# Elbow-driven prosthetic arm, below the elbow, right side

## Who needs it and why
People with no hand but a working elbow, who cannot pay for a clinic's arm. They want a body-powered arm with a five-fingered hand and nothing to charge. We plan 60 arms a year, each sized to its wearer. The figures below are for the first wearer.

## What it must do
- Close the hand when the wearer bends the elbow, and open by itself, also palm down.
- Hold a half-litre bottle, 0.5 kg, and pinch small things between thumb and index finger.
- Close round uneven objects, with every finger pressing.
- Reach full grip within 75° of elbow bend, on 5.4 N m from the wearer's elbow.
- Keep its grip while the elbow straightens and rests. The other hand may set and release this.
- Turn about the forearm by the other hand, all round, in steps of 45° or finer, and hold 2 N m there.
- Let the wearer take up slack without tools.

## Fit
- Elbow axis to wrist: 271 mm.
- Remaining forearm: 217 mm round, ending 100 mm below the elbow axis.
- Upper arm: about 300 mm round.
- Reach up the upper arm: at most 180 mm from the elbow axis.
- Width across the elbow: at most 145 mm, for a loose sleeve.
- Width across the four knuckles: at most 100 mm.
- Mass: at most 800 g.

## Conditions
- Sweat, rain and rinsing under the tap.
- Left in a parked car at up to 60 °C.
- Worn parts of the fingers and the drive are replaced with household tools.

## Price
- Materials and bought parts: at most €60 an arm.
- No upfront spending for each new wearer.

---

## What one elbow has to do

The elbow gives 5.4 N m and 75° of bend. Out of that come the finger travel, the stretch of the line and the grip. The bottle weighs 4.9 N. It hangs about 390 mm from the elbow, so it loads the forearm with only 1.9 N m. The drive sets the sizes, not the payload.

| Question | Option that loses | Why | Chosen |
|---|---|---|---|
| Where the cord ends at the elbow | Tied to the cuff | Straightening the arm drops the bottle | A ratchet wheel on the elbow axis |
| Sharing the pull | All digits tied to one plate | The first finger to touch stops the rest | Two floating balance bars |
| Finger joints | Steel pins with elastic returns | Ten pins, plus returns to string and tension | A rubber bar that is both pivot and spring |
| Holding the wrist | A friction collar | 2 N m at 15 mm radius and friction 0.3 needs 440 N of clamping, which plastic creeps out of | A toothed band and a button |
| Making | Injection moulding | 29 plastic shapes, many of them resized for each wearer, at 60 arms a year | Filament printing |

## The wheel that lets the elbow go

A dog under one cuff bar pushes the ratchet when the elbow bends, and leaves it when the elbow straightens. It picks the wheel up at 13° of bend. Seven teeth of 7.5° later the bend is 65.5°.

In the full grip the cord's lever is 27 mm, so 5.4 N m gives 200 N. Over the stroke the lever averages about 24 mm, which draws 24 × 0.92 rad = 22 mm. The empty hand takes 15 mm. Line and knots give an estimated 1 mm in 29 N, which is 7 mm more. A mean lever of 15 mm would draw only 16 mm even at 75°, less 3 mm of stretch, and never shut the hand. One of 40 mm in the grip would pull only 135 N.

The latch holds three teeth with 3.3 mm of total depth on a 5.6 mm thick pawl. That is 5,400 / 15.7 = 344 N on 18.5 mm², or 19 MPa. The whole lock sits on one side of the elbow, which keeps the width to 130 mm over the bolt heads.

The cord ends on a small spool with square flanges. The wearer pulls it out sideways, turns it and pushes it back. A quarter turn takes up 5.3 mm.

## Through a wrist that turns

The cord runs through the middle of a hollow wrist bolt, so turning the hand does not pull it. It leaves through a port 40 mm behind the wrist and runs outside, because the wearer's limb fills the socket. The way out bends it by 80°. At friction 0.12 that passes 85%, so 170 N reaches the hand.

The line is 0.8 mm braided UHMWPE of 890 N. A knot keeps about half, 445 N, against 170 N at the first balance bar.

Twelve notches lock the hand every 30°. At 2 N m the button's tooth carries 2,000 / 12.25 = 163 N on 1.4 × 6.9 mm, or 17 MPa. A 7 mm cross pin stops the bolt from unscrewing.

## Five digits on one pull

The secondary bar has arms of 18 and 7 mm, so the thumb gets 7/25 = 28%. The primary bar is pulled 4 mm off the middle of its 32 mm span. That gives index and middle finger 22.5% each, and ring and little finger 13.5% each.

For the pinch, the index cord has 38 N on a lever of about 12.5 mm. The hinge, twisted by 59° there, takes 41 N mm of that, and I estimate that nearly 7 N reach the pad. Round a bottle the four fingers press with an estimated 16 N in all. Against palm and thumb, the bottle then needs a friction of 4.9 / (2 × 16) = 0.15. Bare smooth plastic is too near that when wet, so the gripping faces get a rubber coat.

## Joints that open themselves

Each joint turns on a flat polyurethane bar, 2 mm thick. The tongue of one segment twists its middle against the cheeks of the other. A finger's bar gives about 40 N mm a radian. It is wound up by 30° in the open hand (the index's second joint by 20°), which makes 21 N mm at the knuckle against an estimated 6 N mm of finger weight. The bars are 18 mm long and fit knuckles 20.5 to 24 mm apart, so the hand stays about 90 mm wide.

## Socket, cuff and heat

A full socket with 6 mm foam takes the limb: 2π × (40.5 − 6) = 217 mm. Sweat and water run on into the lower half and out through a 3 mm drain.

The forearm is 285 mm long with its lugs, too tall for many desktop printers. It is therefore split at 136 mm, keyed and glued.

Two bars carry a leather cuff. The ratchet's bar is 4.6 mm thick over the strap. If it takes the whole 5.4 N m there, its section modulus of 158 mm³ gives 34 MPa. PETG yields near 50 MPa but tires well below that, so the bar's life under daily grips has to be worked out.

PLA softens near 60 °C, so the prints are PETG.

| Pieces | Material | Process, and what it asks |
|---|---|---|
| Forearm halves | PETG | Printed standing; the lower room closes as a cone, so it needs no supports |
| Palm, hand cover | PETG | Printed; palm on its wrist, cover back up |
| Five base and five end segments | PETG | Printed upright, so the cord channels stand; rubber coat |
| Ratchet, latch, latch cover, button, wrist cover, balance bars | PETG | Printed flat, with loads along the layers |
| Wrist bolt, elbow bolts, palm bolts | PETG | Printed head or flange down; fine layers for the small threads |
| Cuff bars, tensioner, wrist pin | PETG | Printed on supports, so that they bend along the layers |
| Ten hinges | Rubber (polyurethane sheet, 95 Shore A) | Laser-cut flat, no tooling |
| Cuff | Leather, 4 mm | Cut flat, wrapped |
| Socket liner | Foam, 6 mm | Cut flat, self-adhesive |
| Latch axle, two lug pins | Stainless spring steel 301 | 2 mm wire, sawn; pins roughened |
| Latch screw, binding posts, strap and loop, fishing line | Steel, brass, fabric, UHMWPE | Bought |

## Putting it together, and opening it again

1. Join each digit with its hinge.
2. Put the button in the palm, then the wrist bolt from inside, then the wrist cover.
3. Fit the digits, lay in the balance bars, string the cords, and close the hand cover with two slotted bolts.
4. Glue the two pins into the ratchet's lug, line the socket and glue the forearm. Screw in the hand until the pin holes meet, and pin it.
5. Fit axle, latch, ratchet and latch cover, then the cuff. The elbow bolts seat on journals of the forearm, so tight bolts leave the bars free.
6. Wind in the main cord and seat the tensioner.

For service, the hand cover comes off with a screwdriver and a tired hinge is pushed out. The wrist pin is driven out with a wire and replaced.

## Check against the brief

- **Closes with the elbow:** met.
- **Opens palm down:** not shown. A set of a fifth of its 105° twist leaves a hinge 6 N mm, just the finger's weight, and nothing for the drag of cords and ratchet. That drag has to be worked out and the wind-up raised to suit; to be tested.
- **0.5 kg bottle, pinch:** to be tested; nearly 7 N of pinch estimated. Holding the bottle up takes 1.9 of the 5.4 N m. Unlatched, that leaves 3.5 / 0.027 = 130 N of pull, and the coat then needs a friction of about 0.24.
- **Every finger presses:** the balance bars share the pull; to be tested on uneven objects.
- **Full grip within 75° on 5.4 N m:** 65.5° without slack, but missed at worst: slack just short of a quarter turn adds 12°, which makes 77.5°. The tensioner needs finer steps; the line's stretch is to be tested.
- **Keeps its grip:** not met, and the latch is still to be tested. It bears 19 MPa. The pawl drops in only about 2° past a tooth. If the elbow stops just short of that, the wheel runs back by up to 9.5°. That is 27 mm × 0.166 rad = 4.5 mm of cord, and may cost 130 N of the 200 N pull. Teeth of half the size would halve that loss to 65 N, but at 15.7 × 0.065 = 1 mm apart they are too fine to print strong. Wheel and pawl need such teeth in stainless steel; their strength, their hold in the plastic and the grip left on a bottle are to be tested.
- **Wrist:** steps of 30°, met. 2 N m is to be tested.
- **Slack without tools:** met.
- **271 mm to the wrist, 217 mm limb ending at 100 mm:** met; the socket's floor lies 128 mm below the elbow axis. The cuff closes on its overlap for the 300 mm arm; to be fitted.
- **180 mm up the arm:** met, 161 mm.
- **145 mm at the elbow:** met, 130 mm.
- **100 mm at the knuckles:** met, about 90 mm.
- **800 g:** 700 g estimated, but about 770 g by the model's volumes at rough densities; to be weighed.
- **Sweat and rinsing:** drained, with few steel parts; to be tested.
- **60 °C:** to be tested. Heat will also speed the hinges' set.
- **Household tools:** met, with screwdrivers, a wire and an adjustable spanner for the elbow bolts.
- **€60, no upfront spending:** not costed; the parts list, steel teeth included, has to be priced. No piece drawn needs a mould, so nothing is spent upfront. Printing, sheet hinges and plain printed bearings serve it.

Trade-offs I accept, except those that name a change:

- The shut hand ends the elbow's bend near 65°, so the wearer cannot bring the hand to the mouth by the elbow alone.
- The socket's rim touches a stout upper arm at about 62°, so the last degrees of the full grip press on it. The rim has to be cut back until it clears.
- There is no overload spring. The wearer feels the shut hand as a stop, but a bend of 5.4 × 17 / 12 = 7.7 N m brings the lug's layers to their limit. The main cord needs a spring or slipping link that caps the pull below that.
- A loaded latch frees only when the elbow bends about 2° past the tooth. With a straight arm the wearer can't let go of a rail that moves off, so the release by the other hand is not met: the thumb piece must free the latch under full load at any bend. The slope of the pawl's faces and the thumb piece's lever have to be worked out for that, and the latch must be tested against slipping.
- A quarter turn of the tensioner moves the grip by some 12° of elbow, which is too coarse. Eight sides on the spool would make it 6°, but they slip round more easily than four, so their hold under the full pull is to be tested.
- The grip pulls the root of the ratchet's lug across the print layers, at an estimated 12 MPa of the 17 they bear. The rim sweeps up into the lug for that reason, and this spot is tested first. A margin of 17 / 12 = 1.4 is too thin where one hard bend can tear the lug off and drop what the hand holds. So two steel pins, 2 mm thick and 18 mm apart, are glued into the lug across the layers and reach 26 mm below its root. The latched wheel presses on its journal with an estimated 320 N, 22 mm from the root. Should the layers part there, one pin holds the lug with 320 × 22 / 18 = 390 N, which is 390 / (π × 2 × 26) = 2.4 MPa on the glue. The glue's hold is tested with the lug.

The model below still has the coarse teeth and the old release. No arm goes to a wearer until both are changed and the other open points are settled.

design.py (build123d, millimetres) builds the pieces and their assembly, and ends with product, the parts list, where each made piece names the folder of its shop programs. Its other words: bodies: what moves as one, the first standing still; joins: how the copies of a body hold; joints: a tree, each at 0 in the pose drawn; after: joints that move first; holds_by: the pair that keeps a setting, or hand, or load; stops: copies that meet at the end of a range; couples: gears, screws, belts and cables; followers: pushed along until they touch; cables: drawn only; order: each copy with the way it comes from, and how far; show: about six seconds of the product at work; stands: false if it is held, hung or bolted down; mounted: what a wall, door or bench holds; along: threaded on before the wire is fixed; bends: pressed aside as the other moves; in_place: wound, tied or threaded where it sits; limbs: a latch, tab or flap that bends as part of its piece; carries: the load of its use; yearly: how many are made in a year; spec: the ratings, loads, sizes and flows of such a product; lead: screwed in along its way; aside: pushed off its place meanwhile; drives: what moves each axis; tools: tool points with their payload. Part 1 of 3:

FILE: design.py
"""Body-powered below-elbow prosthetic arm, right side, with a full socket.

Bending the elbow turns a ratchet that draws one cord. Two balance bars in the palm share the pull
between five digits, whose joints turn on flat polyurethane bars that twist and spring back.
"""

import cmath
import math
from bisect import bisect
from collections import namedtuple
from functools import cache
from itertools import accumulate

from build123d import *


GAP = 0.3  # running clearance between printed faces
PUSH = 0.15  # clearance a side where a piece is only pushed in
LEAD_IN = 0.5
THREAD_GAP, FINE_GAP = 0.2, 0.15  # radial, in the wrist's thread, and in the small ones, which print in fine layers or are tapped
THREAD_DEPTH, FLANK_SLOPE = 0.55, 0.7  # in pitches; along the axis for each millimetre of depth
FAR = 90  # reach of cutting sketches
CORD_D, CORD_WAY_D = 0.8, 2.2  # braided UHMWPE fishing line of 890 N (200 lb), which stretches 5% at break, and its channels

AXIS_HEIGHT = 61.6
ELBOW_X = 271
ELBOW_BENT, ELBOW_RANGE = 13, 120
HAND_ROLL = 50

# Forearm: X from the wrist seam toward the elbow, Z along the elbow axis; rows are (x, radius)
SEAM_X = 136
LOWER_ROWS = ((0, 25.5), (12, 25), (26, 25), (42, 27), (63, 30.5), (87, 33.5), (111, 36), (SEAM_X, 38.5))
UPPER_ROWS = (LOWER_ROWS[-1], (148, 40.5), (162, 42.3), (184, 44), (210, 45.3), (232, 46), (285, 47.1))
RIM_X, RIM_SLANT, RIM_EDGE = 249, 4, 2.5
SEAM_LINES = ((SEAM_X, 38.5, 2.4, 0.5), (SEAM_X + 4, 39.2, 1.2, 0.3))  # shallow grooves at the joint: x, radius, width, depth
SHELL_WALL, SHELL_TIP_X = 2.4, 42
DRAIN_D, DRAIN_X = 3, 30  # lets sweat and rinsing water out of the hanging arm
SPIGOT_R, SPIGOT_L, RING_T, OPENING_R = 36, 3.5, 3, 17
KEY_W, KEY_H, KEY_L = 5, 2.5, 9
SOCKET_R, SOCKET_X = 40.5, 184  # 217 round inside the liner
LINER_T, LINER_L, LINER_SLIT = 6, 58, 1
PORT_X, PORT_D, PORT_ANGLE = 40, 4.2, 13
# The main cord climbs from a trumpet in the wrist bolt to a lip behind the port: 80 degrees of bend in all
THROAT_X, THROAT_R, FLARE_R = 14, 2, 13
CLIMB_ANGLE, CLIMB_L, CLIMB_D, LIP_R, LIP_W, LIP_END_ANGLE = 45, 25.3, 3, 20, 1.3, 10
PIN_X, PIN_D = 7.5, 7
PIN_SEAT_R, PUSH_OUT_D = 6, 2.5
PIN_FLOAT = 0.6  # the pin's hole in the bolt is so much longer than wide, and takes the prints' error along the arm
PRONG_T, PRONG_SLIT, PRONG_R = 1.2, 0.8, (13.5, 23.3)  # the pin's spring, between these distances from the arm's axis
BARB_H, BARB_W, BARB_L, BARB_R = 0.7, 2.6, 2, 23

# Elbow: X and Y from its axis; heights hold on both sides of the arm
LUG_R, LUG_Z0, LUG_Z1, LUG_EDGE = 14, 40.7, 48, 1.5
LUG_NECK = ((-23, 15), (-33, 8), (-30, -8), (-23, -11.5))
# The grip pulls the root of the ratchet's lug across the layers, on the horn's side while the elbow draws the cord and on the other when latched.
# So the rim sweeps up into it on both sides, and runs out past the bolt: where it leaves the rim, the corners of its tip, its radii
SWEEP_Y, SWEEP_TIP, SWEEP_R, SWEEP_TIP_R = (-18, 20), ((10, 10.5), (10, -9.5)), 12, 9
LUG_PIN_X, LUG_PIN_Y, LUG_PIN_Z = (-48, 8), 9, 42.8  # two pins of the latch axle's wire hold the lug should its layers part
BLOCK_W, BLOCK_TOP_X, BLOCK_FOOT_X, BLOCK_END_X = 17, -54.5, -67, -17.3
RAMP_EDGE = 0.8
RATCHET_T = 8.4
EYE_R, EYE_T, EYE_EDGE = 15, 6.5, 2.8
JOURNAL_D, JOURNAL_Z = 15, LUG_Z1 + GAP + RATCHET_T  # one on each lug, for the ratchet and for the plain bar
EYE_Z = {1: JOURNAL_Z + GAP, -1: JOURNAL_Z - GAP - EYE_T}  # inner face of the ratchet-side and the plain bar
LUG_TOP = {1: LUG_Z1, -1: EYE_Z[-1] - GAP}
BEAK_AT, BEAK_R, BEAK_STOP_ANGLE = (-18, 8.3), 2.3, 233
ELBOW_THREAD = (8, 1.25)  # ISO metric M8
HEAD_AF, HEAD_H = 13.5, 4.9
PIVOT_D = {1: 12, -1: JOURNAL_D}  # each bar turns on its lug's journal, and the bolts only keep them on
COLLAR_D, COLLAR_T, DISH_EDGE = {1: 16, -1: 19}, 1.4, 0.8  # under the bolts' heads; the long bolt's lies in a dish
SEAT_TOP = {1: EYE_Z[1] + EYE_T + GAP - COLLAR_T, -1: JOURNAL_Z}
BUTTRESS = ((-25, -18), (-36, -8))  # the back of the plain bar's stop in flexion

# Ratchet and tensioner
ROOT_R, TOOTH_H, TOOTH_PITCH, TOOTH_LAND, FIRST_TOOTH, TEETH = 15, 1.3, 7.5, 1, 170, 14
CORD_EYE, CORD_EYE_D = (-18.5, 17.5), 3.2
FAN, FAN_DEPTH = (172, 260), 1.2  # the cord swings in this hollow, clear of the cuff bar above it
BOLLARD_R, BOLLARD_ANGLE, EYE_DIP = 9, 290, 1.1  # the round side of the eye, which the cord turns about at 27 MPa at most
HEEL_X, NOOK_ANGLES = (-25.5, -22.5), (141, 136)  # the heel, and the end of the nook beside it, where the pawl lies at rest
WEB_T, WEB_ANGLE = 1.4, 168  # roofs the nook
HORN_STEP, HORN_STEP_SLOPE = ((-15, 23), (-8.5, 19.5), (-3.5, 13.5)), 3  # behind its tip the horn's face drops, and rises again
HORN = ((19.8, 4.5), (14.4, 14), (2.5, 19.5), (-8, 21.4), (-18, 22.5), (-28, 18.5), (-27.5, 14.5))
TAIL_R, TAIL_W, TAIL_ANGLE, TAIL_ROOT_R = 32, 7, -60, 4  # its width at the tip, and where its back leaves the wheel
PAD_X, PAD_H = 27, 0.6  # the tail bears on the middle of the dog, and not on its corner, which would split the bar's layers
DOG_X, DOG_L, DOG_H = 23.3, 9, 6  # from the middle of its bar to the edge
SPOOL_ANGLE, SPOOL_SEAT_R, SPOOL_AF, SPOOL_FLANGE = 30, 12.5, 9, 1.5
SPOOL_D, SPOOL_WAIST, SPOOL_HOLE_D = 6, 3, 1.4
SPOOL_KNOT_D, SPOOL_KNOT_DEPTH = 2.4, 2  # sinks the knot under the turns
PIP_R, PIP_H, PIP_W, PIP_SLIT, PIP_ROOT_R = 1, 0.55, 2.8, 0.6, 9.5  # the tensioner's detent

# Latch, drawn off
# Off is 0. A tooth that passes swings it back from 15 to 9.6 degrees, to 8 with the ratchet's play, and to 5.3 with both prints at their worst.
# The spring's peak lies at 4.9, so it always falls in again. Off, the pawl stands 1.7 clear of the teeth.
AXLE_AT, AXLE_D, AXLE_L, AXLE_SUNK, AXLE_SEAT, HUB_R = (-22.5, -3.7), 2, 17, 5.7, 2.4, 3
LATCH_SWING, OVER_SWING, LATCH_T = 15, 2.5, 8.8  # it floats 0.5 between the lug and the cover
PAWL_ANGLE, PAWL_BITES, PAWL_BACK, PAWL_TIP_R = 147.5, (1.2, 1.2, 0.9), 2, 0.15  # three teeth, 18.5 mm2 of face: 19 MPa in the tightest grip
PAWL_T = 5.6  # 1.4 under the ratchet's web, of which the two pieces' float takes 0.5
THUMB_PIECE = ((-33.5, -12.8), (-39, -15.8), (-43.5, -18), (-49.5, -17.2), (-51.5, -13.5), (-51, -9))
THUMB_NOTCH = ((-35.3, -8.5), (-35.3, -11.2), (-33.5, -11.8))
LEAF_X, LEAF_T, LEAF_TIP_T, LEAF_H, LEAF_ROOT_Y, LEAF_SLOT = -39.5, 1.2, 0.9, 5.8, -14, 1.2
NOSE_Y, NOSE_H, NOSE_W, NOSE_R, BRIDGE_Y, BRIDGE_T = 0.9, 2.1, 2, 0.3, -7, 2.4
DETENT_RISE, DETENT_ANGLE = 1.9, 6  # the cam has a trace of PTFE grease
WALL_END_X, BACK_WALL_Y, SIDE_WALL_Y, SIDE_WALL_X, BOSS_Y, BOSS_R = -20, 6.7, -7, -31, 0, 3
PIER_X, PIER_Y, TENON_X, TENON_Y, TENON_H = -35, 1, (-34, -26), (2.5, 6.5), 1.8
TAB_X = (-26.5, -22.8)  # the cover's tab, flush with the block's side and backed by its pier, on which the ratchet's heel rests
COVER_T, SCREW_X, SCREW_D, SCREW_L, SCREW_HEAD_D, SCREW_SUNK = 3, -47, 2.9, 9.5, 5.5, 1  # No. 4 screw

# Cuff: X up the arm from the elbow axis
BAR_W, BAR_T, BAR_L, BAR_EDGE, BAR_TIP = 15, 6.4, 159, 1.5, 8  # 29 MPa over the strap in the tightest grip
NECK_X, CRANK_X = 25, 58
CUFF_R, CUFF_FLAT, CUFF_X, CUFF_L, LEATHER_T = 51, 10, 52, 109, 4
INNER_FLAP_R, INNER_FLAP_END = 42, (-35, -18)
OUTER_FLAP_R, OUTER_FLAP_END = 52, (-54, 13)
POSTS_X, POST_D, POST_L, POST_HEAD_D, POST_HEAD_H = (79, 143), 5, 10, 9.5, 1.8  # binding posts, M4 inside
POST_THREAD, POST_SCREW_L = (4, 0.7), 6
STRAP_X, STRAP_W, STRAP_T, STRAP_GAP_L = 108, 25, 1.5, 36
STRAP_ENDS = ((-57, -16), (49, 31))
LOOP_BARS, LOOP_WIRE, LOOP_W = ((12, 54.6), (25.5, 50)), 2.5, 30
WELD_FROM, WELD_L, WELD_RIBS, WELD_PITCH, WELD_DEPTH = 4, 9, 10, 2.4, 0.4  # the ribbed seam that holds the strap on its loop

# Wrist: X from the wrist seam toward the fingers, Z out of the back of the hand
WRIST_THREAD, WRIST_THREAD_L = (22, 3), 24
BAND_IN, BAND_ROOM, END_PLAY = 2.5, 0.5, 0.5  # the band as a pilot in the forearm, the room under it, and the palm's play between forearm and flange
BAND_R, BAND_L, FLANGE_R, FLANGE_T, BORE_D = 13, 17.3, 16.5, 3, 10
NOTCHES, NOTCH_W, NOTCH_DEPTH, NOTCH_X, CATCH_W = 12, 3.5, 1.5, (2.4, 14), 3
BUTTON_W, BUTTON_L, BUTTON_TRAVEL, BUTTON_RING_R, BUTTON_HEAD_Z = 26, 10, 1.9, 15.6, 18.5
SPRING_Y, SPRING_T, SPRING_ROOT_Z, SPRING_PRELOAD = 17.6, 1.2, 8.5, 0.25
FOOT_AT, FOOT_R, POCKET_Y, POCKET_FLOOR = (17.8, -11.3), 1.3, 19.3, -15.5
KEEL_W, KEEL_Z = 16, -17.5  # under the button's tooth: hands the locked wrist's torque straight to the palm
DISC_R, DISC_T, WEDGE_SIZE = 22.5, 2.8, (2.4, 4, 5)

# Hand, in the same frame, with Y toward the thumb. Its flesh is chains of balls (x, y, z, radius) that run into each other.
FLESH = {
    "wrist": ((-10, 0, 0, 25.5), (10, 0, 0, 24.5)),
    "wrist bones": ((20, 14, -4, 17.5), (21, -12, 5, 15.5)),
    "index": ((41, 11, 4, 14.5), (92, 21, 3, 12.5), (127, 22.5, 1.5, 11.8), (146, 25.5, -2, 10)),
    "middle": ((41, -2, 5, 14), (92, -2, 5, 12), (130, -2, 4, 11), (146, 2, 3, 9.5)),
    "ring": ((46, -6, 2, 14), (92, -18, 3, 12), (126, -23, 4, 10.5), (146, -19, 5, 9)),
    "little": ((40, -14, -6, 15.5), (100, -37, 2, 13.5), (121, -43.5, 1, 10.3), (146, -42, 4, 9)),
    "back": ((66, 8, 6, 8), (100, 11, 6, 7.5), (102, -10, 6, 7.5), (100, -28, 5, 7.5), (70, -17, 4, 8)),
    "ball of the thumb": ((41, 14, -10, 16.5), (82, 48, -24.5, 13.5), (90, 50, -33.5, 13)),
    "web": ((87, 45, -18, 9), (101, 34, -9, 11), (118, 26, -4, 9.5)),
    "saddle": ((52, 18, -4, 13), (80, 29, -8, 13)),
    "pads": ((113, 14, -6, 8), (108, -34, -5, 8)),
    "hollow": ((42, 0, -9, 14), (100, -12, -4, 10)),
    "thumb muscle": ((54, 10, -10, 10), (100, 10, -4, 9.5)),
    "heel": ((58, -12, -8, 9.5), (104, -24, -4, 8.5), (110, -1, -4.5, 8.5), (66, 3, -8, 9)),
}
BLEND, SKIN_L, SKIN_STEP, SKIN_POINTS = 3.5, 141, 3, 72
SKIN_LEAN, SKIN_LEAN_L, SKIN_LEAN_WAY = 0.85, 148, (0.7, -0.7)  # the sections lean with the thumb
COVER_X, PARTING_Z, SEAM_GAP, HAND_WALL, ROOM_L = 33, 5, 0.2, 2.6, 120
RIM_LAND, RIM_ENDS = 1, {1: 120, -1: 112}
LANDS_X, LANDS_Y = 112, 20  # the cover bears on its end walls; round the rim its seam stays open
ROOM = ((37, 24), (72, 27), (72, 15.5), (107, 15.5), (107, -22), (102, -43), (88, -43), (55, -29), (55, -19), (37, -19))
FLOOR_Z, BOLT_WAY_X, BOLT_WAY_LIFT = -9, (60, 79), 4.5
PALM_BOLTS, PALM_THREAD, PALM_BOSS_R = ((55, -24), (101, 24)), (6, 1), 8  # ISO metric M6
PALM_HEAD_D, PALM_HEAD_H, PALM_HEAD_Z, PALM_TIP_Z, PALM_HOLE_Z = 9, 3.5, -10, 6, 9
PILOT_R, PILOT_L, PILOT_TAPER = 6.9, 9, 15

# Balance bars
BALANCE_Z, BALANCE_T = -2.5, 7
PRIMARY_AT, PRIMARY_SPAN, PRIMARY_W, LOOP_R = (100, -10), 32, 7, 4
# Of the pull the thumb gets 28%, index and middle finger 22.5% each, ring and little finger 13.5% each
SECONDARY_X, SECONDARY_W, THUMB_ARM, LINK_ARM = 64, 10, 18, 7
LINK_Y = 4  # the link pulls the primary bar so far from its middle, toward the index
TIE_EDGE, TIE_NOSE_R = 1.8, 4.5
THUMB_CORD_IN, THUMB_CORD_WAY = (72, 20, -3.5), (-4, -1.5, 0.5)

# Digits: base joint, its yaw, and the pitch of the base segment; then lengths and bends in turn; then girth
Digit = namedtuple("Digit", "at yaw pitch base curl middle bend tip size")
DIGITS = {
    "thumb": Digit((83, 48, -25.5), 16, -4, 33, 5, 16, 4, 24, 1.06),
    "index": Digit((128, 22, 3), 9, 16, 35, 30, 20, 28, 23, 1),
    "middle": Digit((130, -2, 5), 11, 4, 40, 28, 24, 25, 24, 0.96),
    "ring": Digit((126, -23.5, 5), 10, -2, 41, 26, 25, 25, 23, 0.94),
    "little": Digit((121, -44, 2), 4, -9, 32, 12, 18, 30, 20, 0.86),
}
FINGERS = list(DIGITS)[1:]
FINGER_ROLL, THUMB_DIP, THUMB_ROLL = 14, 50, -120
# Sections (half width, back, pad) behind the base joint, at it, mid base, at the next joint, mid end, at the last bend, at the pad
FINGER_SECTIONS = ((10.6, 11, 12), (11, 11.4, 12.3), (10.3, 9.2, 12), (9.9, 9.2, 10.3), (9.1, 8, 9.6), (8.8, 8.4, 8.8), (8.2, 6.2, 9.2))
THUMB_SECTIONS = ((13, 11.5, 12), (13.2, 12.6, 12.6), (11.5, 10, 12), (10, 8.4, 10.6), (10, 8, 11.2), (10.2, 7.8, 11.4), (9.2, 6.6, 10.2))
DIGIT_ROOT, DIGIT_ROUNDING, DIGIT_FULLNESS, TIP_L = 14, 6, 2.25, 10.5
NAIL_L, NAIL_W, NAIL_DEPTH = 14, 10.5, 0.5
KNOT_D, KNOT_DEPTH, THUMB_KNOT_DEPTH = 4.4, 8.5, 10.6
KNOT_SEAT_D, KNOT_SEAT_L = 1.3, 3  # a glued figure-of-eight knot is 2 across
# The cord's depth under the base joint and the next. In thumb and index the base joint has well over one and a half times the lever, so that they meet pad to pad
CORD_DEPTHS = {"thumb": (10, 5.8), "index": (9.5, 4.6), "middle": (9.2, 5.4), "ring": (9, 5.4), "little": (8.2, 5.2)}
# Joints: travel closing and back, radius of the cheeks, width of the tongue, its stop face, angle of the hinge slot
Knuckle = namedtuple("Knuckle", "close back cheek tongue stop slot")
FINGER_BASE, FINGER_END = Knuckle(75, 5, 11.5, 9, 10, 32), Knuckle(82, 8, 9, 8, 5, 0)
THUMB_BASE, THUMB_END = Knuckle(55, 5, 12, 10, 11, 45), Knuckle(64, 6, 8, 9, 6, 0)
SWALLOW_R, SWALLOW_L = 7.5, 1.2  # the swallow tail of each base segment
TONGUE_R, NOTCH_REACH, PAD_ROOM = 5.8, 30, 13
LANES = {"thumb": (-13, 20), "index": (-12, 12), "middle": (-12.5, 12.5), "ring": (-11.5, 11.5), "little": (-22, 12)}  # the hand's width that each digit sweeps
WEB_SIDES = {"thumb": (-50, (-20, 0)), "index": (-85, (0, 24))}  # the cheeks beside the thumb's web are round from this angle on
HINGE_W, HINGE_T = 6.5, 2
# Hinges: length, the middle that the tongue grips, length, width and corner radius of the two waists that twist.
# A finger's gives 40 N mm a radian and the thumb's 55
Hinge = namedtuple("Hinge", "length grip free waist corner")
HINGES = {"Finger hinge": Hinge(18, 2, 5.6, 4, 1), "Short hinge": Hinge(16.6, 2, 5.2, 3.8, 1), "Thumb hinge": Hinge(20, 4, 5.4, 5, 0.75)}
# Their wind-up in the open hand, at the base joint and the next. A knuckle has 21 N mm against the 6 of its finger's weight,
# so the finger still opens fully, palm down, when the hinge has taken a set of a fifth of its whole twist.
WIND_UPS = {"thumb": (20, 15), "index": (30, 20), **dict.fromkeys(FINGERS[1:], (30, 30))}
HINGE_SQUEEZE, HINGE_NOSE = (0.3, 0.1), 1  # squeezed across and in thickness
FUNNEL_W, FUNNEL_T, FUNNEL_L = 7.2, 5.2, 2.2
FROM_THE_SIDE = {"thumb": (-20, 20), "little": (-20, 0)}  # where the base hinge's slot runs right through
SEAT_X, SEAT_Y, SEAT_Z = (-13, -5, 3.5, 6.5), (5.6, 10, 7.5), 2.8

ARM = Pos(0, 0, AXIS_HEIGHT)
ELBOW = ARM * Pos(ELBOW_X, 0, 0)
CUFF = ELBOW * Rot(0, 0, -ELBOW_BENT)
WRIST = ARM * Rot(-HAND_ROLL, 0, 0) * Rot(0, 0, 180)
HAND = WRIST * Pos(GAP, 0, 0)
PORT = Rot(PORT_ANGLE, 0, 0)
RATCHET_Z = LUG_Z1 + GAP
COVER_Z = EYE_Z[1] + GAP
SPOOL_H = SPOOL_WAIST + 2 * SPOOL_FLANGE
SPOOL = Rot(0, 0, SPOOL_ANGLE) * Pos(SPOOL_SEAT_R + SPOOL_AF / 2, 0, RATCHET_T / 2)
SECONDARY_AT = (SECONDARY_X, PRIMARY_AT[1] + LINK_Y + LINK_ARM)
UP = (Align.CENTER, Align.CENTER, Align.MIN)
DOWN = (Align.CENTER, Align.CENTER, Align.MAX)


# ---------------------------------------------------------------- shared geometry


def polar(radius, angle, centre=(0, 0)):
    return (centre[0] + radius * math.cos(math.radians(angle)), centre[1] + radius * math.sin(math.radians(angle)))


def turned(point, angle, centre=(0, 0)):
    u, v = point[0] - centre[0], point[1] - centre[1]
    return polar(math.hypot(u, v), math.degrees(math.atan2(v, u)) + angle, centre)


def outline(*points):
    """A face through these corners, looking up."""
    face = Face(Wire.make_polygon(points))
    return face if face.normal_at().Z > 0 else -face


def sector(start, end, reach=FAR):
    return outline((0, 0), *(polar(reach, start + (end - start) * k / 8) for k in range(9)))


def disc(radius, centre=(0, 0)):
    return Pos(*centre) * Face(Wire.make_circle(radius))


def corners(sketch, points):
    return [min(sketch.vertices(), key=lambda corner: math.dist((corner.X, corner.Y), point)) for point in points]


def across(profile, y0, y1):
    """A side profile, drawn in X and Z, as a solid from y0 to y1."""
    return [Solid.extrude(Plane.XZ.offset(-y0) * face, (0, y1 - y0, 0)) for face in profile.faces()]


def block(x, y, z):
    return Solid.make_box(x[1] - x[0], y[1] - y[0], z[1] - z[0], Plane((x[0], y[0], z[0])))


def bore(start, end, diameter):
    way = Vector(end) - Vector(start)
    return Solid.make_cylinder(diameter / 2, way.length, Plane(start, z_dir=way))


def channel(way):
    """The room for a cord along an edge or a wire."""
    return Solid.sweep(Plane(way @ 0, z_dir=way % 0) * disc(CORD_WAY_D / 2), Wire(way.edges()))


def spot(frame, *point):
    return (frame * Pos(*point)).position


def heading(frame, *way):
    return (spot(frame, *way) - frame.position).normalized()


@cache
def screw_rod(thread, length, gap=0):
    """A right-handed thread from z = 0 up, with flanks that print unsupported; with gap, the room for it."""
    (diameter, pitch), radius = thread, thread[0] / 2 + gap
    depth = (THREAD_DEPTH + 0.05) * pitch
    flank = [(radius, 0, 0.05 * pitch), (radius - depth, 0, 0.05 * pitch + FLANK_SLOPE * depth)]
    section = Face(Wire.make_polygon([*flank, *((r, 0, -z) for r, _, z in flank[::-1])]))
    ridge = Solid.sweep(section, Wire([Edge.make_helix(pitch, pitch, diameter / 2)]), is_frenet=True)
    rod = Pos(0, 0, -2 * pitch) * Solid.make_cylinder(radius - THREAD_DEPTH * pitch, length + 5 * pitch).rotate(Axis.Z, 100)
    for turn in range(-1, math.ceil(length / pitch) + 1):
        rod += Pos(0, 0, turn * pitch) * ridge
    return (rod & block((-FAR, FAR), (-FAR, FAR), (0, length))).solid()


def tapped(thread, length, gap=FINE_GAP):
    """The room for a screw_rod that ends at z = 0, a turn longer at its tip."""
    return Pos(0, 0, -thread[1]) * screw_rod(thread, length + thread[1], gap)


def runs(wheels):
    """Headings of the straight runs of a band round wheels (x, y, radius); a negative radius turns clockwise."""
    steps = [(complex(b[0] - a[0], b[1] - a[1]), b[2] - a[2]) for a, b in zip(wheels, wheels[1:])]
    return [cmath.phase(step) - math.asin(change / abs(step)) for step, change in steps]


def band(wheels, thickness):
    """The section of a band whose middle runs round the wheels, from the first to the last, which have no radius."""
    ways, sides = runs(wheels), []
    for side in (thickness / 2, -thickness / 2):
        def on(k, way):
            return Vector(polar(wheels[k][2] + side, math.degrees(way) - 90, wheels[k]))

        edges = [Edge.make_line(on(k, way), on(k + 1, way)) for k, way in enumerate(ways)]
        for k, (come, go) in enumerate(zip(ways, ways[1:]), 1):
            sense = math.copysign(1, wheels[k][2])
            edges.append(Edge.make_three_point_arc(on(k, come), on(k, come + sense * (sense * (go - come) % math.tau) / 2), on(k, go)))
        sides.append((edges, on(0, ways[0]), on(-1, ways[-1])))
    (right, *right_ends), (left, *left_ends) = sides
    return Face(Wire([*right, *left, *(Edge.make_line(a, b) for a, b in zip(right_ends, left_ends))]))


# ---------------------------------------------------------------- skins


def outside(x, y, z):
    """How far a point lies outside the flesh of the hand."""
    total = 0
    for balls in FLESH.values():
        gaps = []
        for (ax, ay, az, ar), (bx, by, bz, br) in zip(balls, balls[1:]):
            u, v, w = bx - ax, by - ay, bz - az
            t = min(max(((x - ax) * u + (y - ay) * v + (z - az) * w) / (u * u + v * v + w * w), 0), 1)
            gaps.append(math.hypot(x - ax - t * u, y - ay - t * v, z - az - t * w) - ar - t * (br - ar))
        total += math.exp(-min(gaps) / BLEND)
    return -BLEND * math.log(total)


def on_section(station, point):
    lean = SKIN_LEAN * math.sin(math.pi * station / SKIN_LEAN_L) ** 2
    return (station + lean * (SKIN_LEAN_WAY[0] * point.real + SKIN_LEAN_WAY[1] * point.imag), point.real, point.imag)


def settled(station, point, wall):
    """A point y + iz of a section, drawn onto the skin, or onto the inside of its wall."""
    for _ in range(30):
        here, beside, above = (outside(*on_section(station, point + step)) + wall for step in (0, 0.1, 0.1j))
        if abs(here) < 0.01:
            break
        slope = complex(beside - here, above - here) * 10
        point -= slope / abs(slope) * max(min(here / abs(slope), 1.5), -1.5)
    return point


def spread(ring):
    """The points of a ring, slid the shortest way to even spacing."""
    count, closed = len(ring), ring + ring[:1]
    run = [0, *accumulate(abs(b - a) for a, b in zip(closed, closed[1:]))]
    step = run[-1] / count
    lag = sum(run[k] - k * step for k in range(count)) / count
    goals = [(lag + k * step) % run[-1] for k in range(count)]
    return [closed[i] + (closed[i + 1] - closed[i]) * (s - run[i]) / (run[i + 1] - run[i]) for s in goals for i in [bisect(run, s) - 1]]


def loop_through(points):
    return Wire([Edge.make_spline(points, periodic=True, parameters=list(range(len(points) + 1)))])


@cache
def hand_skin(wall=0, length=SKIN_L):
    """The hand without its digits, lofted through sections of the flesh; with wall, the room inside it."""
    ring, sections = [complex(*polar(LOWER_ROWS[0][1], 250 + 360 * k / SKIN_POINTS)) for k in range(SKIN_POINTS)], []
    for station in range(length + 1):
        ring = [settled(station, point, wall) for point in spread(ring)]
        if station % SKIN_STEP == 0:
            sections.append(loop_through([on_section(station, point) for point in ring]))
    return Solid.make_loft(sections)


def joints_of(name):
    return (THUMB_BASE, THUMB_END) if name == "thumb" else (FINGER_BASE, FINGER_END)


def knuckle_frame(name):
    """On the hand, at a digit's base joint: X out along the hand, Y the axis, Z out of the back."""
    digit = DIGITS[name]
    if name == "thumb":
        return Pos(*digit.at) * Rot(0, 0, digit.yaw) * Rot(0, THUMB_DIP, 0) * Rot(THUMB_ROLL, 0, 0)
    return Pos(*digit.at) * Rot(FINGER_ROLL, 0, 0) * Rot(0, 0, digit.yaw)


def base_frame(name):
    return knuckle_frame(name) * Rot(0, DIGITS[name].pitch, 0)


def second_joint(name):
    """On the base segment: X along the end segment."""
    return Pos(DIGITS[name].base, 0, 0) * Rot(0, DIGITS[name].curl, 0)


@cache
def digit_skin(name):
    """A whole digit in the frame of its base segment, lofted along its bent bones."""
    digit = DIGITS[name]
    table = THUMB_SECTIONS if name == "thumb" else FINGER_SECTIONS
    last_bend = digit.base + digit.middle
    end = last_bend + digit.tip
    stations = (-DIGIT_ROOT, 0, digit.base / 2, digit.base, last_bend - digit.middle / 2, last_bend, end - TIP_L, end + 1)
    bones = ((-FAR, 0, digit.pitch), (0, digit.base, 0), (digit.base, last_bend, -digit.curl), (last_bend, 2 * FAR, -digit.curl - digit.bend))

    def bone(s):
        return sum((min(max(s, a), b) - max(a, 0)) * cmath.rect(1, math.radians(angle)) for a, b, angle in bones)

    def section(s, scale):
        k = bisect(stations, s) - 1
        ease = (1 - math.cos(math.pi * (s - stations[k]) / (stations[k + 1] - stations[k]))) / 2
        half, back, pad = (digit.size * (a + ease * (b - a)) for a, b in zip(table[k], table[min(k + 1, len(table) - 1)]))
        way = bone(s + DIGIT_ROUNDING) - bone(s - DIGIT_ROUNDING)
        middle = sum(bone(s + DIGIT_ROUNDING * i / 5) for i in range(-4, 5, 2)) / 5
        points = []
        for angle in range(-90, 270, 30):
            u, v = polar(1, angle)
            full = scale / (abs(u) ** DIGIT_FULLNESS + abs(v) ** DIGIT_FULLNESS) ** (1 / DIGIT_FULLNESS)
            point = middle + 1j * way / abs(way) * ((back - pad) / 2 + full * v * (back + pad) / 2)
            points.append((point.real, full * u * half, point.imag))
        return loop_through(points)

    count = round((end - TIP_L + DIGIT_ROOT) / 3.5)
    shank = [section(-DIGIT_ROOT + (end - TIP_L + DIGIT_ROOT) * k / count, 1) for k in range(count)]
    dome = [section(end - TIP_L + rise, scale / TIP_L) for scale, rise in (polar(TIP_L, angle) for angle in (0, 20, 38, 55, 70, 83))]
    return Solid.make_loft(shank + dome)


# ---------------------------------------------------------------- digits


def crease(joint, bend):
    """Angles, from the outer piece's axis, of the two faces on the pad side that meet when the joint is closed."""
    middle = bend / 2 - 90
    return middle - joint.close / 2, middle + joint.close / 2


def hinges_of(name):
    if name == "thumb":
        return "Thumb hinge", "Thumb hinge"
    return "Finger hinge", "Short hinge" if name == "little" else "Finger hinge"


def hinge_slot(angle, length=0):
    """The slot that grips a hinge; length opens it outward."""
    half_w, half_t = (HINGE_W - HINGE_SQUEEZE[0]) / 2, (HINGE_T - HINGE_SQUEEZE[1]) / 2
    return outline(*(turned(p, angle) for p in ((-half_w, -half_t), (half_w + length, -half_t), (half_w + length, half_t), (-half_w, half_t))))


def funnels(angle, throat, mouth):
    """On both sides of a joint: they guide a hinge's nose into a slot that stands askew, and leave its waist room to twist.."""
    knee = throat + math.copysign(FUNNEL_L, mouth - throat)
    flank = ((throat, (HINGE_T - HINGE_SQUEEZE[1]) / 2), (knee, FUNNEL_T / 2), (mouth, FUNNEL_T / 2))
    profile = Plane.YZ.offset(-FUNNEL_W / 2) * outline(*flank, *((y, -z) for y, z in flank[::-1]))
    return [Rot(0, -angle, 0) * Rot(0, 0, side) * Solid.extrude(profile, (FUNNEL_W, 0, 0)) for side in (0, 180)]


def skew(name, k):
    """The angle of a tongue's slot to its cheeks' slots."""
    return WIND_UPS[name][k] if k else -WIND_UPS[name][k]


def tongue_holes(name, k):
    """A tongue grips the middle of its hinge, askew to the cheeks' slots by the wind-up.."""
    joint, hinge = joints_of(name)[k], HINGES[hinges_of(name)[k]]
    angle = joint.slot + skew(name, k)
    return across(hinge_slot(angle), -joint.tongue, joint.tongue) + funnels(angle, hinge.grip / 2, joint.tongue)


def cheek_funnels(name, k):
    joint, hinge = joints_of(name)[k], HINGES[hinges_of(name)[k]]
    return funnels(joint.slot, hinge.grip / 2 + hinge.free, 1)


def cord_mouths(name, k):
    """Where the cord leaves one face of a joint's crease and enters the other, in the frame of the outer piece."""
    faces = crease(joints_of(name)[k], (DIGITS[name].pitch, DIGITS[name].curl)[k])
    reach = -CORD_DEPTHS[name][k] / math.sin(math.radians(faces[1]))
    return [Vector(x, 0, z) for x, z in (polar(reach, face) for face in faces)]


def base_channel(name):
    return Edge.make_line(cord_mouths(name, 0)[1], spot(second_joint(name), *cord_mouths(name, 1)[0]))


def swallow(joint):
    """The round nose of the hand that a base segment's tail stops on."""
    return Solid.make_cylinder(SWALLOW_R, NOTCH_REACH + 2, Plane((-joint.stop - SWALLOW_R, 0, -1)))


def base_segment(name):
    """A tongue at each end, and the cord's channel along the pad side."""
    digit, (first, second) = DIGITS[name], joints_of(name)
    knuckle, beyond = Rot(0, -digit.pitch, 0), second_joint(name)
    face, rear = 360 + crease(first, digit.pitch)[1] - digit.pitch, first.stop + SWALLOW_L
    square = 0.7 * first.cheek if name == "thumb" else first.cheek + GAP  # no feather edge on top, and the hand cover lifts off
    shoulder = disc(first.cheek + GAP) + sector(90 - first.back, face) + outline((-1, 0), (square, 0), (square, FAR), (-1, FAR))
    tail = sector(170, face) - disc(TONGUE_R) + outline((-rear, 0), (-rear, FAR), (-FAR, FAR), (-FAR, 0))
    far_face = crease(second, digit.curl)[0]
    far_shoulder = disc(second.cheek * digit.size + GAP) + sector(far_face, 90 + second.back)
    nose = sector(far_face, 80) - disc(TONGUE_R) - outline((0, 0), (second.stop, 0), (second.stop, FAR), (0, FAR))
    way = base_channel(name)
    with BuildPart() as part:
        add(digit_skin(name))
        for k, (frame, joint, cheeks, middle) in enumerate(((knuckle, first, shoulder, tail), (beyond, second, far_shoulder, nose))):
            half = joint.tongue / 2
            for cut in across(middle, -half - 1, half + 1) + across(cheeks, half, FAR) + across(cheeks, -FAR, -half) + tongue_holes(name, k):
                add(frame * cut, mode=Mode.SUBTRACT)
        add(knuckle * swallow(first), mode=Mode.SUBTRACT)
        add(bore(way @ 0 - (way % 0) * 1.5, way @ 1 + (way % 1) * 1.5, CORD_WAY_D), mode=Mode.SUBTRACT)
    return part.part


def knot_at(name):
    return Vector(DIGITS[name].middle - 2.5, 0, -CORD_DEPTHS[name][1])


def end_segment(name):
    """Two round cheeks with the hinge's slot, a groove and a pocket under the last bend for the cord's knot, and a nail."""
    digit, joint = DIGITS[name], joints_of(name)[1]
    half, face, knot = joint.tongue / 2 + GAP, 360 + crease(joint, digit.curl)[1], knot_at(name)
    groove_z = -(THUMB_KNOT_DEPTH if name == "thumb" else KNOT_DEPTH) * digit.size
    lip = outline(*(turned(p, -joint.back) for p in ((-4, 0), (joint.stop, 0), (joint.stop, FAR), (-4, FAR))))
    skin, tip = second_joint(name).inverse() * digit_skin(name), Plane(Pos(digit.middle, 0, 0) * Rot(0, digit.bend, 0))
    with BuildPart() as nail:
        with BuildSketch(tip.offset(1)):
            with Locations((digit.tip, 0)):
                RectangleRounded(2 * NAIL_L * digit.size, NAIL_W * digit.size, 0.4 * NAIL_W * digit.size)
        extrude(amount=NAIL_L)
        add(Pos(-NAIL_DEPTH * tip.z_dir) * skin, mode=Mode.SUBTRACT)
    with BuildPart() as part:
        add(skin)
        add(across(sector(90, face) - disc(joint.cheek * digit.size), -FAR, FAR), mode=Mode.SUBTRACT)
        add(across(sector(85, face) + disc(TONGUE_R + GAP) + lip, -half, half), mode=Mode.SUBTRACT)
        add(across(hinge_slot(joint.slot), -FAR, FAR), mode=Mode.SUBTRACT)
        add(cheek_funnels(name, 1), mode=Mode.SUBTRACT)
        add(bore((knot.X, -FAR, groove_z), (knot.X, FAR, groove_z), KNOT_D), mode=Mode.SUBTRACT)
        # The knot lies in a pocket, against a narrow seat at the end of the channel
        add(bore((knot.X, 0, groove_z), knot + (0, 0, KNOT_D / 2), KNOT_D - LEAD_IN), mode=Mode.SUBTRACT)
        add(bore((0, 0, knot.Z), knot - (KNOT_D / 2 + KNOT_SEAT_L, 0, 0), CORD_WAY_D), mode=Mode.SUBTRACT)
        add(bore((0, 0, knot.Z), knot, KNOT_SEAT_D), mode=Mode.SUBTRACT)
        add(nail.part, mode=Mode.SUBTRACT)
    return part.part


def make_thumb_base():
    return base_segment("thumb")


def make_index_base():
    return base_segment("index")


def make_middle_base():
    return base_segment("middle")


def make_ring_base():
    return base_segment("ring")


def make_little_base():
    return base_segment("little")


def make_thumb_end():
    return end_segment("thumb")


def make_index_end():
    return end_segment("index")


def make_middle_end():
    return end_segment("middle")


def make_ring_end():
    return end_segment("ring")


def make_little_end():
    return end_segment("little")


def hinge_bar(hinge):
    """Pivot and return spring in one: the tongue twists its middle against its two ends. It is pushed in wet with soap."""
    with BuildPart() as part:
        with BuildSketch(Plane.XY.offset(-HINGE_T / 2)) as plan:
            Rectangle(HINGE_W, hinge.length)
            chamfer(plan.vertices(), HINGE_NOSE)
            with GridLocations(hinge.waist + HINGE_W, hinge.grip + hinge.free, 2, 2):
                RectangleRounded(HINGE_W, hinge.free, hinge.corner, mode=Mode.SUBTRACT)
        extrude(amount=HINGE_T)
    return part.part


def make_finger_hinge():
    return hinge_bar(HINGES["Finger hinge"])


def make_short_hinge():
    return hinge_bar(HINGES["Short hinge"])


def make_thumb_hinge():
    return hinge_bar(HINGES["Thumb hinge"])


# ---------------------------------------------------------------- hand


def knuckle_cuts(name):
    """What a digit takes out of the hand: round cheeks, and the fork for its tongue."""
    digit, joint = DIGITS[name], joints_of(name)[0]
    face, half = crease(joint, digit.pitch)[0] - digit.pitch, joint.tongue / 2 + GAP
    closed = -digit.pitch - joint.close
    knee = polar(PAD_ROOM * digit.size / math.sin(math.radians(closed - face)), face)
    swept = outline((0, 0), knee, polar(NOTCH_REACH, closed, knee), (NOTCH_REACH + 5, -5), (NOTCH_REACH, NOTCH_REACH), (0, NOTCH_REACH))
    rear = joint.stop + SWALLOW_L
    stop = outline((1, 0), (1, NOTCH_REACH), turned((-rear, NOTCH_REACH), joint.back), (-rear / math.cos(math.radians(joint.back)), 0))
    fork = across(swept + disc(TONGUE_R + GAP) + stop, -half, half)[0] - Rot(0, -joint.back, 0) * swallow(joint)
    cuts = [*across(swept - disc(joint.cheek), *LANES[name]), fork]
    if name in WEB_SIDES:
        start, side = WEB_SIDES[name]
        cuts += across(sector(start, 80, NOTCH_REACH) - disc(joint.cheek), *side)
    return [knuckle_frame(name) * cut for cut in cuts]


@cache
def hand_blank():
    """Palm and cover as one, with the five forks and the room for the balance bars."""
    with BuildPart() as room:
        with BuildSketch(Plane.XY.offset(FLOOR_Z)):
            add(outline(*ROOM))
            with Locations(*((x, y + math.copysign(PALM_BOSS_R, y)) for x, y in PALM_BOLTS)):
                SlotCenterToCenter(2 * PALM_BOSS_R, 2 * PALM_BOSS_R, rotation=90, mode=Mode.SUBTRACT)
        extrude(amount=FAR)
        add(hand_skin(HAND_WALL, ROOM_L), mode=Mode.INTERSECT)
    with BuildPart() as part:
        add(hand_skin())
        for name in DIGITS:
            for cut in knuckle_cuts(name):
                add(cut, mode=Mode.SUBTRACT)
        add(room.part, mode=Mode.SUBTRACT)
    return part.part


def cover_zone(gap):
    """All that is the cover's. The parting steps to the top of each knuckle hinge, and dips round each bolt as a pilot."""
    with BuildPart() as zone:
        add(block((COVER_X + 2 * gap, 2 * FAR), (-FAR, FAR), (PARTING_Z + SEAM_GAP * gap / GAP, FAR)))
        add(block((COVER_X + 2 * gap, LANDS_X), (-LANDS_Y, LANDS_Y), (PARTING_Z, FAR)))
        for name in FINGERS:
            for grow, heights, mode in ((-gap, (SEAT_Z, 2 * PARTING_Z), Mode.ADD), (gap, (-2 * PARTING_Z, SEAT_Z), Mode.SUBTRACT)):
                rear, knee, brow, front = (x + math.copysign(1, x) * grow for x in SEAT_X)
                fork, cheek, nose = (y + grow for y in SEAT_Y)
                side = ((rear, fork), (knee, cheek), (brow, cheek), (front, nose))
                seat = outline(*side, *((x, -y) for x, y in side[::-1]))
                add(knuckle_frame(name) * Solid.extrude(Pos(0, 0, heights[0]) * seat, (0, 0, heights[1] - heights[0])), mode=mode)
        # The little finger's outer cheek is too slim to split: it stays with the palm
        add(knuckle_frame("little") * block((SEAT_X[0] - 2 - gap, FAR), (-FAR, gap + 1 - FINGER_BASE.tongue / 2), (-FAR, FAR)), mode=Mode.SUBTRACT)
        with Locations(*((x, y, PARTING_Z) for x, y in PALM_BOLTS)):
            Cone(PILOT_R - gap / 2 - PILOT_L * math.tan(math.radians(PILOT_TAPER)), PILOT_R - gap / 2, PILOT_L, align=DOWN)
            Cylinder(PILOT_R - gap / 2, 1, align=UP)
    return zone.part


def palm_channel(name):
    """A digit's cord from the crease into the room: straight from a finger, in one wide curve from the thumb."""
    mouth, outer = (spot(base_frame(name), *point) for point in cord_mouths(name, 0))
    if name == "thumb":
        come, go = (mouth - outer).normalized(), Vector(THUMB_CORD_WAY).normalized()
        return Edge.make_spline([mouth - come * 1.5, Vector(THUMB_CORD_IN) + go], [come, go])
    way = Vector(PRIMARY_AT[0], loop_y(name), BALANCE_Z) - mouth
    return Edge.make_line(mouth - way.normalized() * 2, mouth + way * 0.85)


def loop_y(name):
    k = FINGERS.index(name)
    return PRIMARY_AT[1] + (0.5 - k // 2) * PRIMARY_SPAN + (1 - 2 * (k % 2)) * LOOP_R


def button_ring(grow):
    """The button's outline in Y and Z, without its springs."""
    side, head = BUTTON_RING_R + grow, BUTTON_W / 2 + grow
    return disc(side) + outline((side, 0), (side, 10 + grow), (head, 15 + grow), (head, FAR), (-head, FAR), (-head, 15 + grow), (-side, 10 + grow), (-side, 0))


def wedges(grow):
    """Two tapered pegs behind the wrist cover, which clock it."""
    wide, high, long = WEDGE_SIZE
    ends = ((DISC_T - 1, high / 2 + grow), (DISC_T + 1, high / 2 + grow), (DISC_T + long + 2 * grow, high / 2 - LEAD_IN + grow))
    profile = outline(*ends, *((x, -z) for x, z in ends[::-1]))
    return [peg for side in (1, -1) for peg in across(profile, side * (POCKET_Y + 0.1 - 3 * grow), side * (POCKET_Y + 0.1 + wide + grow))]


def make_palm():
    with BuildPart() as part:
        add(hand_blank())
        add(cover_zone(0), mode=Mode.SUBTRACT)
        # Wrist: recess for the cover, pocket for the button, bearing, and the bolt's way in from the room
        with BuildSketch(Plane.YZ):
            Circle(DISC_R + PUSH)
        extrude(amount=DISC_T, mode=Mode.SUBTRACT)
        with BuildSketch(Plane.YZ):
            ramp_y, ramp_z = polar(FOOT_R - SPRING_PRELOAD, -45, FOOT_AT)
            side = ((ramp_y + POCKET_FLOOR - ramp_z, POCKET_FLOOR), (POCKET_Y, ramp_z + POCKET_Y - ramp_y), (POCKET_Y, SPRING_ROOT_Z + 2 + GAP))
            add(outline(*side, *((-y, z) for y, z in side[::-1])))
            add(button_ring(GAP))
            with Locations((0, KEEL_Z - BUTTON_TRAVEL - GAP)):
                Rectangle(KEEL_W + 2 * GAP, BAND_R, align=(Align.CENTER, Align.MIN))
        extrude(amount=BUTTON_L + GAP, mode=Mode.SUBTRACT)
        add(wedges(PUSH), mode=Mode.SUBTRACT)
        thrust, way = BAND_L - END_PLAY, FLANGE_R + GAP
        with BuildSketch():
            bearing = ((0, BAND_R + GAP), (thrust - LEAD_IN, BAND_R + GAP), (thrust, BAND_R + GAP + LEAD_IN))
            Polygon((0, 0), *bearing, (thrust, way), (BOLT_WAY_X[0], way), (BOLT_WAY_X[0], 0), align=None)
        revolve(axis=Axis.X, mode=Mode.SUBTRACT)
        ramp = Plane.YZ.offset(BOLT_WAY_X[0]) * disc(way)
        add(Solid.extrude(ramp, (BOLT_WAY_X[1] - BOLT_WAY_X[0], 0, BOLT_WAY_LIFT)), mode=Mode.SUBTRACT)
        # Hinge slots: open to the cover, or through a cheek where the hinge is pushed in from the side
        half = HINGES["Finger hinge"].length / 2 + PUSH
        for name in FINGERS:
            add([knuckle_frame(name) * cut for cut in across(hinge_slot(FINGER_BASE.slot, FINGER_BASE.cheek), 0 if name in FROM_THE_SIDE else -half, half)], mode=Mode.SUBTRACT)
        for name, ends in FROM_THE_SIDE.items():
            add([knuckle_frame(name) * cut for cut in across(hinge_slot(joints_of(name)[0].slot), *ends)], mode=Mode.SUBTRACT)
        add([knuckle_frame(name) * cut for name in DIGITS for cut in cheek_funnels(name, 0)], mode=Mode.SUBTRACT)
        add([channel(palm_channel(name)) for name in DIGITS], mode=Mode.SUBTRACT)
        with Locations(*((x, y, PALM_HEAD_Z) for x, y in PALM_BOLTS)):
            Cylinder(PALM_THREAD[0] / 2 + GAP, FAR, align=UP, mode=Mode.SUBTRACT)
            Cylinder(PALM_HEAD_D / 2 + GAP, 20, align=DOWN, mode=Mode.SUBTRACT)
    return part.part


def skin_y(x, z, side):
    y = 0
    for _ in range(60):
        y -= side * outside(x, y, z)
    return y


def make_hand_cover():
    with BuildPart() as part:
        add(hand_blank())
        add(cover_zone(GAP), mode=Mode.INTERSECT)
        # A narrow upright land blunts the rim on both sides
        for side, end in RIM_ENDS.items():
            with BuildSketch(Plane.XY.offset(PARTING_Z - 1)):
                with BuildLine():
                    rim = Spline(*((x, skin_y(x, PARTING_Z + RIM_LAND, side)) for x in range(COVER_X - 1, end + 1, 4)))
                    Polyline(rim @ 1, ((rim @ 1).X, side * FAR), (COVER_X - 1, side * FAR), rim @ 0)
                make_face()
            extrude(amount=4, dir=(0, 0, 1), mode=Mode.SUBTRACT)
        for x, y in PALM_BOLTS:
            add(Pos(x, y, PALM_HOLE_Z) * Rot(180, 0, 0) * screw_rod(PALM_THREAD, PALM_HOLE_Z - PARTING_Z + PILOT_L + 1, FINE_GAP), mode=Mode.SUBTRACT)
    return part.part

def pointed(thread):
    """What a lead-in takes off the tip of a screw_rod."""
    radius, pitch = thread[0] / 2, thread[1]
    return Solid.revolve(Plane.XZ * outline((radius - 0.8 * pitch - 1, -1), (radius + 1, -1), (radius + 1, 0.8 * pitch + 1)), 360, Axis.Z)


def make_palm_bolt():
    """Tip at z = 0, slotted head on top.."""
    thread_l, length = PALM_TIP_Z - PARTING_Z + PILOT_L + 2, PALM_TIP_Z - PALM_HEAD_Z
    with BuildPart() as part:
        add(screw_rod(PALM_THREAD, thread_l))
        add(pointed(PALM_THREAD), mode=Mode.SUBTRACT)
        with BuildSketch(Plane.XZ):
            shank, head, top = PALM_THREAD[0] / 2 + 0.05, PALM_HEAD_D / 2, length + PALM_HEAD_H
            Polygon((0, thread_l), (shank, thread_l), (shank, length), (head, length), (head, top - LEAD_IN), (head - LEAD_IN, top), (0, top), align=None)
        revolve(axis=Axis.Z)
        with Locations((0, 0, top)):
            Box(6.5, 1.2, 2, align=DOWN, mode=Mode.SUBTRACT)
    return part.part


def tie_eye():
    """Through a balance bar, rounded at both ends: a cord goes through it twice, and is tied to itself round the bar's edge."""
    throat, half = CORD_WAY_D / 2, BALANCE_T / 2
    with BuildPart() as part:
        with BuildSketch(Plane.XZ):
            Rectangle(throat + TIE_EDGE, BALANCE_T, align=(Align.MIN, Align.CENTER))
            with Locations((throat + half, 0)):
                RectangleRounded(BALANCE_T, BALANCE_T, TIE_EDGE, mode=Mode.SUBTRACT)
        revolve(axis=Axis.Z)
    return part.part


def tie_at(y, pull):
    """An eye's centre: the side that its cord bears on lies on the bar's centre line, so that the shares hold when the bar swings."""
    return (-pull * CORD_WAY_D / 2, y)


def make_primary_bar():
    """Each pair of fingers hangs on one cord, which slides round a bend in one end.."""
    ends = [(0, side * PRIMARY_SPAN / 2) for side in (1, -1)]
    with BuildPart() as part:
        with BuildSketch():
            with Locations((-PRIMARY_W / 2, 0)):
                Rectangle(PRIMARY_W, PRIMARY_SPAN)
            with Locations(*ends):
                Circle(PRIMARY_W)
            Rectangle(FAR, FAR, align=(Align.MIN, Align.CENTER), mode=Mode.SUBTRACT)
            with Locations(tie_at(LINK_Y, -1)):
                Circle(TIE_NOSE_R)
        extrude(amount=BALANCE_T / 2, both=True)
        with Locations(*ends):
            Torus(LOOP_R, CORD_WAY_D / 2, rotation=(0, 0, 10), mode=Mode.SUBTRACT)
        with Locations(tie_at(LINK_Y, -1)):
            add(tie_eye(), mode=Mode.SUBTRACT)
    return part.part


def make_secondary_bar():
    """The thumb pulls on the long arm, the primary bar on the short one, the main cord between them.."""
    with BuildPart() as part:
        with BuildSketch():
            with Locations((0, (THUMB_ARM - LINK_ARM) / 2)):
                RectangleRounded(SECONDARY_W, THUMB_ARM + LINK_ARM + SECONDARY_W - 1, 3)
        extrude(amount=BALANCE_T / 2, both=True)
        with Locations(tie_at(THUMB_ARM, 1), tie_at(0, -1), tie_at(-LINK_ARM, 1)):
            add(tie_eye(), mode=Mode.SUBTRACT)
    return part.part


# ---------------------------------------------------------------- wrist

WRIST_ROD = Pos(-WRIST_THREAD_L, 0, 0) * Rot(0, 90, 0)  # the thread, in the wrist's frame


def pin_holes(longer=0):
    """Through forearm and wrist bolt: the pin's hole, and a small one opposite for a wire to drive it out."""
    with BuildPart() as seat:
        with BuildSketch(Plane((PIN_X, 0, PIN_SEAT_R))):
            if longer:
                SlotCenterToCenter(longer, PIN_D + 2 * PUSH)
            else:
                Circle(PIN_D / 2 + PUSH)
        extrude(amount=FAR)
    return [seat.part, bore((PIN_X, 0, PIN_SEAT_R + 1), (PIN_X, 0, -FAR), PUSH_OUT_D)]


def make_wrist_bolt():
    """The palm turns on the band, and the cord runs through the bore.

    It seats on no shoulder. The locked hand screws it in until the pin's holes meet, and the pin alone sets its depth,
    so any bolt fits any forearm as printed. The band's end is a pilot in the forearm, and takes the hand's side load.
    """
    with BuildPart() as part:
        add(WRIST_ROD * screw_rod(WRIST_THREAD, WRIST_THREAD_L))
        add(WRIST_ROD * pointed(WRIST_THREAD), mode=Mode.SUBTRACT)
        end = BAND_L + FLANGE_T
        with BuildSketch():
            pilot = ((-BAND_IN, 0), (-BAND_IN, BAND_R - GAP), (GAP - BAND_IN, BAND_R))
            Polygon(*pilot, (BAND_L, BAND_R), (BAND_L, FLANGE_R), (end - LEAD_IN, FLANGE_R), (end, FLANGE_R - LEAD_IN), (end, 0), align=None)
        revolve(axis=Axis.X)
        with BuildSketch(Plane.YZ.offset(NOTCH_X[0])):
            with PolarLocations(BAND_R, NOTCHES, start_angle=-90):
                Rectangle(2 * NOTCH_DEPTH, NOTCH_W)
        extrude(amount=NOTCH_X[1] - NOTCH_X[0], mode=Mode.SUBTRACT)
        with BuildSketch():
            with BuildLine():
                trumpet = CenterArc((-THROAT_X, THROAT_R + FLARE_R), FLARE_R, -90, -CLIMB_ANGLE - 10)
                wide = (BORE_D / 2 - THROAT_R - THROAT_X, BORE_D / 2)
                Polyline(trumpet @ 0, wide, (end - 4, BORE_D / 2), (end, BORE_D), (end, 0), ((trumpet @ 1).X, 0), trumpet @ 1)
            make_face()
        revolve(axis=Axis.X, mode=Mode.SUBTRACT)
        add([WRIST.inverse() * ARM * PORT * hole for hole in pin_holes(PIN_FLOAT)], mode=Mode.SUBTRACT)
    return part.part


def make_wrist_pin():
    """Sets the wrist bolt and carries the locked wrist's torque; it is solid where it is sheared. The tip is z = 0.

    A barb under its head springs into a groove in the forearm. For service the pin is driven out and replaced.
    """
    radius, ledge = PIN_D / 2, BARB_R - PIN_SEAT_R
    root, free = (r - PIN_SEAT_R for r in PRONG_R)
    with BuildPart() as barb:
        with BuildSketch(Plane.XZ):
            Polygon((0, ledge), (0, ledge - BARB_L), (radius, ledge - BARB_L), (radius + BARB_H, ledge - LEAD_IN), (radius + BARB_H, ledge), align=None)
        revolve(axis=Axis.Z)
        Box(FAR, BARB_W, FAR, align=(Align.MIN, Align.CENTER, Align.CENTER), mode=Mode.INTERSECT)
    with BuildPart() as part:
        Cylinder(radius, LOWER_ROWS[0][1] - PIN_SEAT_R, align=UP)
        chamfer(part.edges().filter_by(GeomType.CIRCLE), LEAD_IN)
        add(barb.part)
        inner = radius - PRONG_T - PRONG_SLIT
        with BuildSketch(Plane.XZ):
            with Locations((inner + PRONG_SLIT / 2, (root + free + LEAD_IN) / 2)):
                SlotOverall(free + LEAD_IN - root, PRONG_SLIT, rotation=90)
            with Locations((inner + PRONG_SLIT / 2, free)):
                Rectangle(PIN_D, LEAD_IN, align=(Align.MIN, Align.MIN))
        extrude(amount=PIN_D, both=True, mode=Mode.SUBTRACT)
    return part.part


def make_wrist_button():
    """A ring round the bolt with its tooth on the far side, so that a push frees the hand. Two arms spring it back."""
    ring_x, inner = DISC_T + GAP, BAND_R + GAP
    with BuildPart() as part:
        with BuildSketch(Plane.YZ.offset(ring_x)):
            add(button_ring(0))
            with Locations((0, KEEL_Z)):
                Rectangle(KEEL_W, BAND_R, align=(Align.CENTER, Align.MIN))
            # Two leaf springs, whose feet ride down ramps in the palm and reach into them by their preload
            with Locations((0, SPRING_ROOT_Z + 1)):
                Rectangle(2 * (SPRING_Y + SPRING_T), 2)
            with Locations(*((side * (SPRING_Y + SPRING_T / 2), FOOT_AT[1]) for side in (1, -1))):
                Rectangle(SPRING_T, SPRING_ROOT_Z - FOOT_AT[1], align=(Align.CENTER, Align.MIN))
            with Locations(*((side * FOOT_AT[0], FOOT_AT[1]) for side in (1, -1))):
                Circle(FOOT_R)
            with Locations((0, (BUTTON_TRAVEL - GAP) / 2)):
                SlotCenterToCenter(BUTTON_TRAVEL - GAP, 2 * inner, rotation=90, mode=Mode.SUBTRACT)
            with Locations((0, NOTCH_DEPTH - BAND_R)):
                Rectangle(CATCH_W, 2 * NOTCH_DEPTH, align=(Align.CENTER, Align.MAX))
        extrude(amount=BUTTON_L - ring_x)
        add(block((0.1, ring_x), (-BUTTON_W / 2, BUTTON_W / 2), (BUTTON_HEAD_Z, FAR)))
        add(hand_skin(), mode=Mode.INTERSECT)
    return part.part


def make_wrist_cover():
    """Shuts the button in, and is the palm's second bearing on the bolt. The forearm keeps it in its recess.."""
    with BuildPart() as part:
        with BuildSketch(Plane.YZ):
            Circle(DISC_R)
            Circle(BAND_R + GAP, mode=Mode.SUBTRACT)
            with Locations((0, BUTTON_HEAD_Z - BUTTON_TRAVEL - GAP)):
                Rectangle(BUTTON_W + 2 * GAP, FAR, align=(Align.CENTER, Align.MIN), mode=Mode.SUBTRACT)
        extrude(amount=DISC_T)
        chamfer([e for e in part.edges().filter_by(GeomType.CIRCLE) if e.radius < FLANGE_R or e.center().X > 1], GAP)
        add(wedges(0))
    return part.part


# ---------------------------------------------------------------- forearm


def seam_groove(x, radius, width, depth):
    return Solid.revolve(outline((x, radius - depth), (x + width, radius + depth), (x + width, FAR), (x - width, FAR), (x - width, radius + depth)), 360, Axis.X)


def climb():
    """The main cord in the plane of the port: where it leaves the trumpet, where it meets the lip, and the lip's centre."""
    foot = polar(FLARE_R + CORD_D / 2, CLIMB_ANGLE - 90, (THROAT_X, THROAT_R + FLARE_R))
    top = polar(CLIMB_L, CLIMB_ANGLE, foot)
    return foot, top, polar(LIP_R + CORD_D / 2, CLIMB_ANGLE - 90, top)
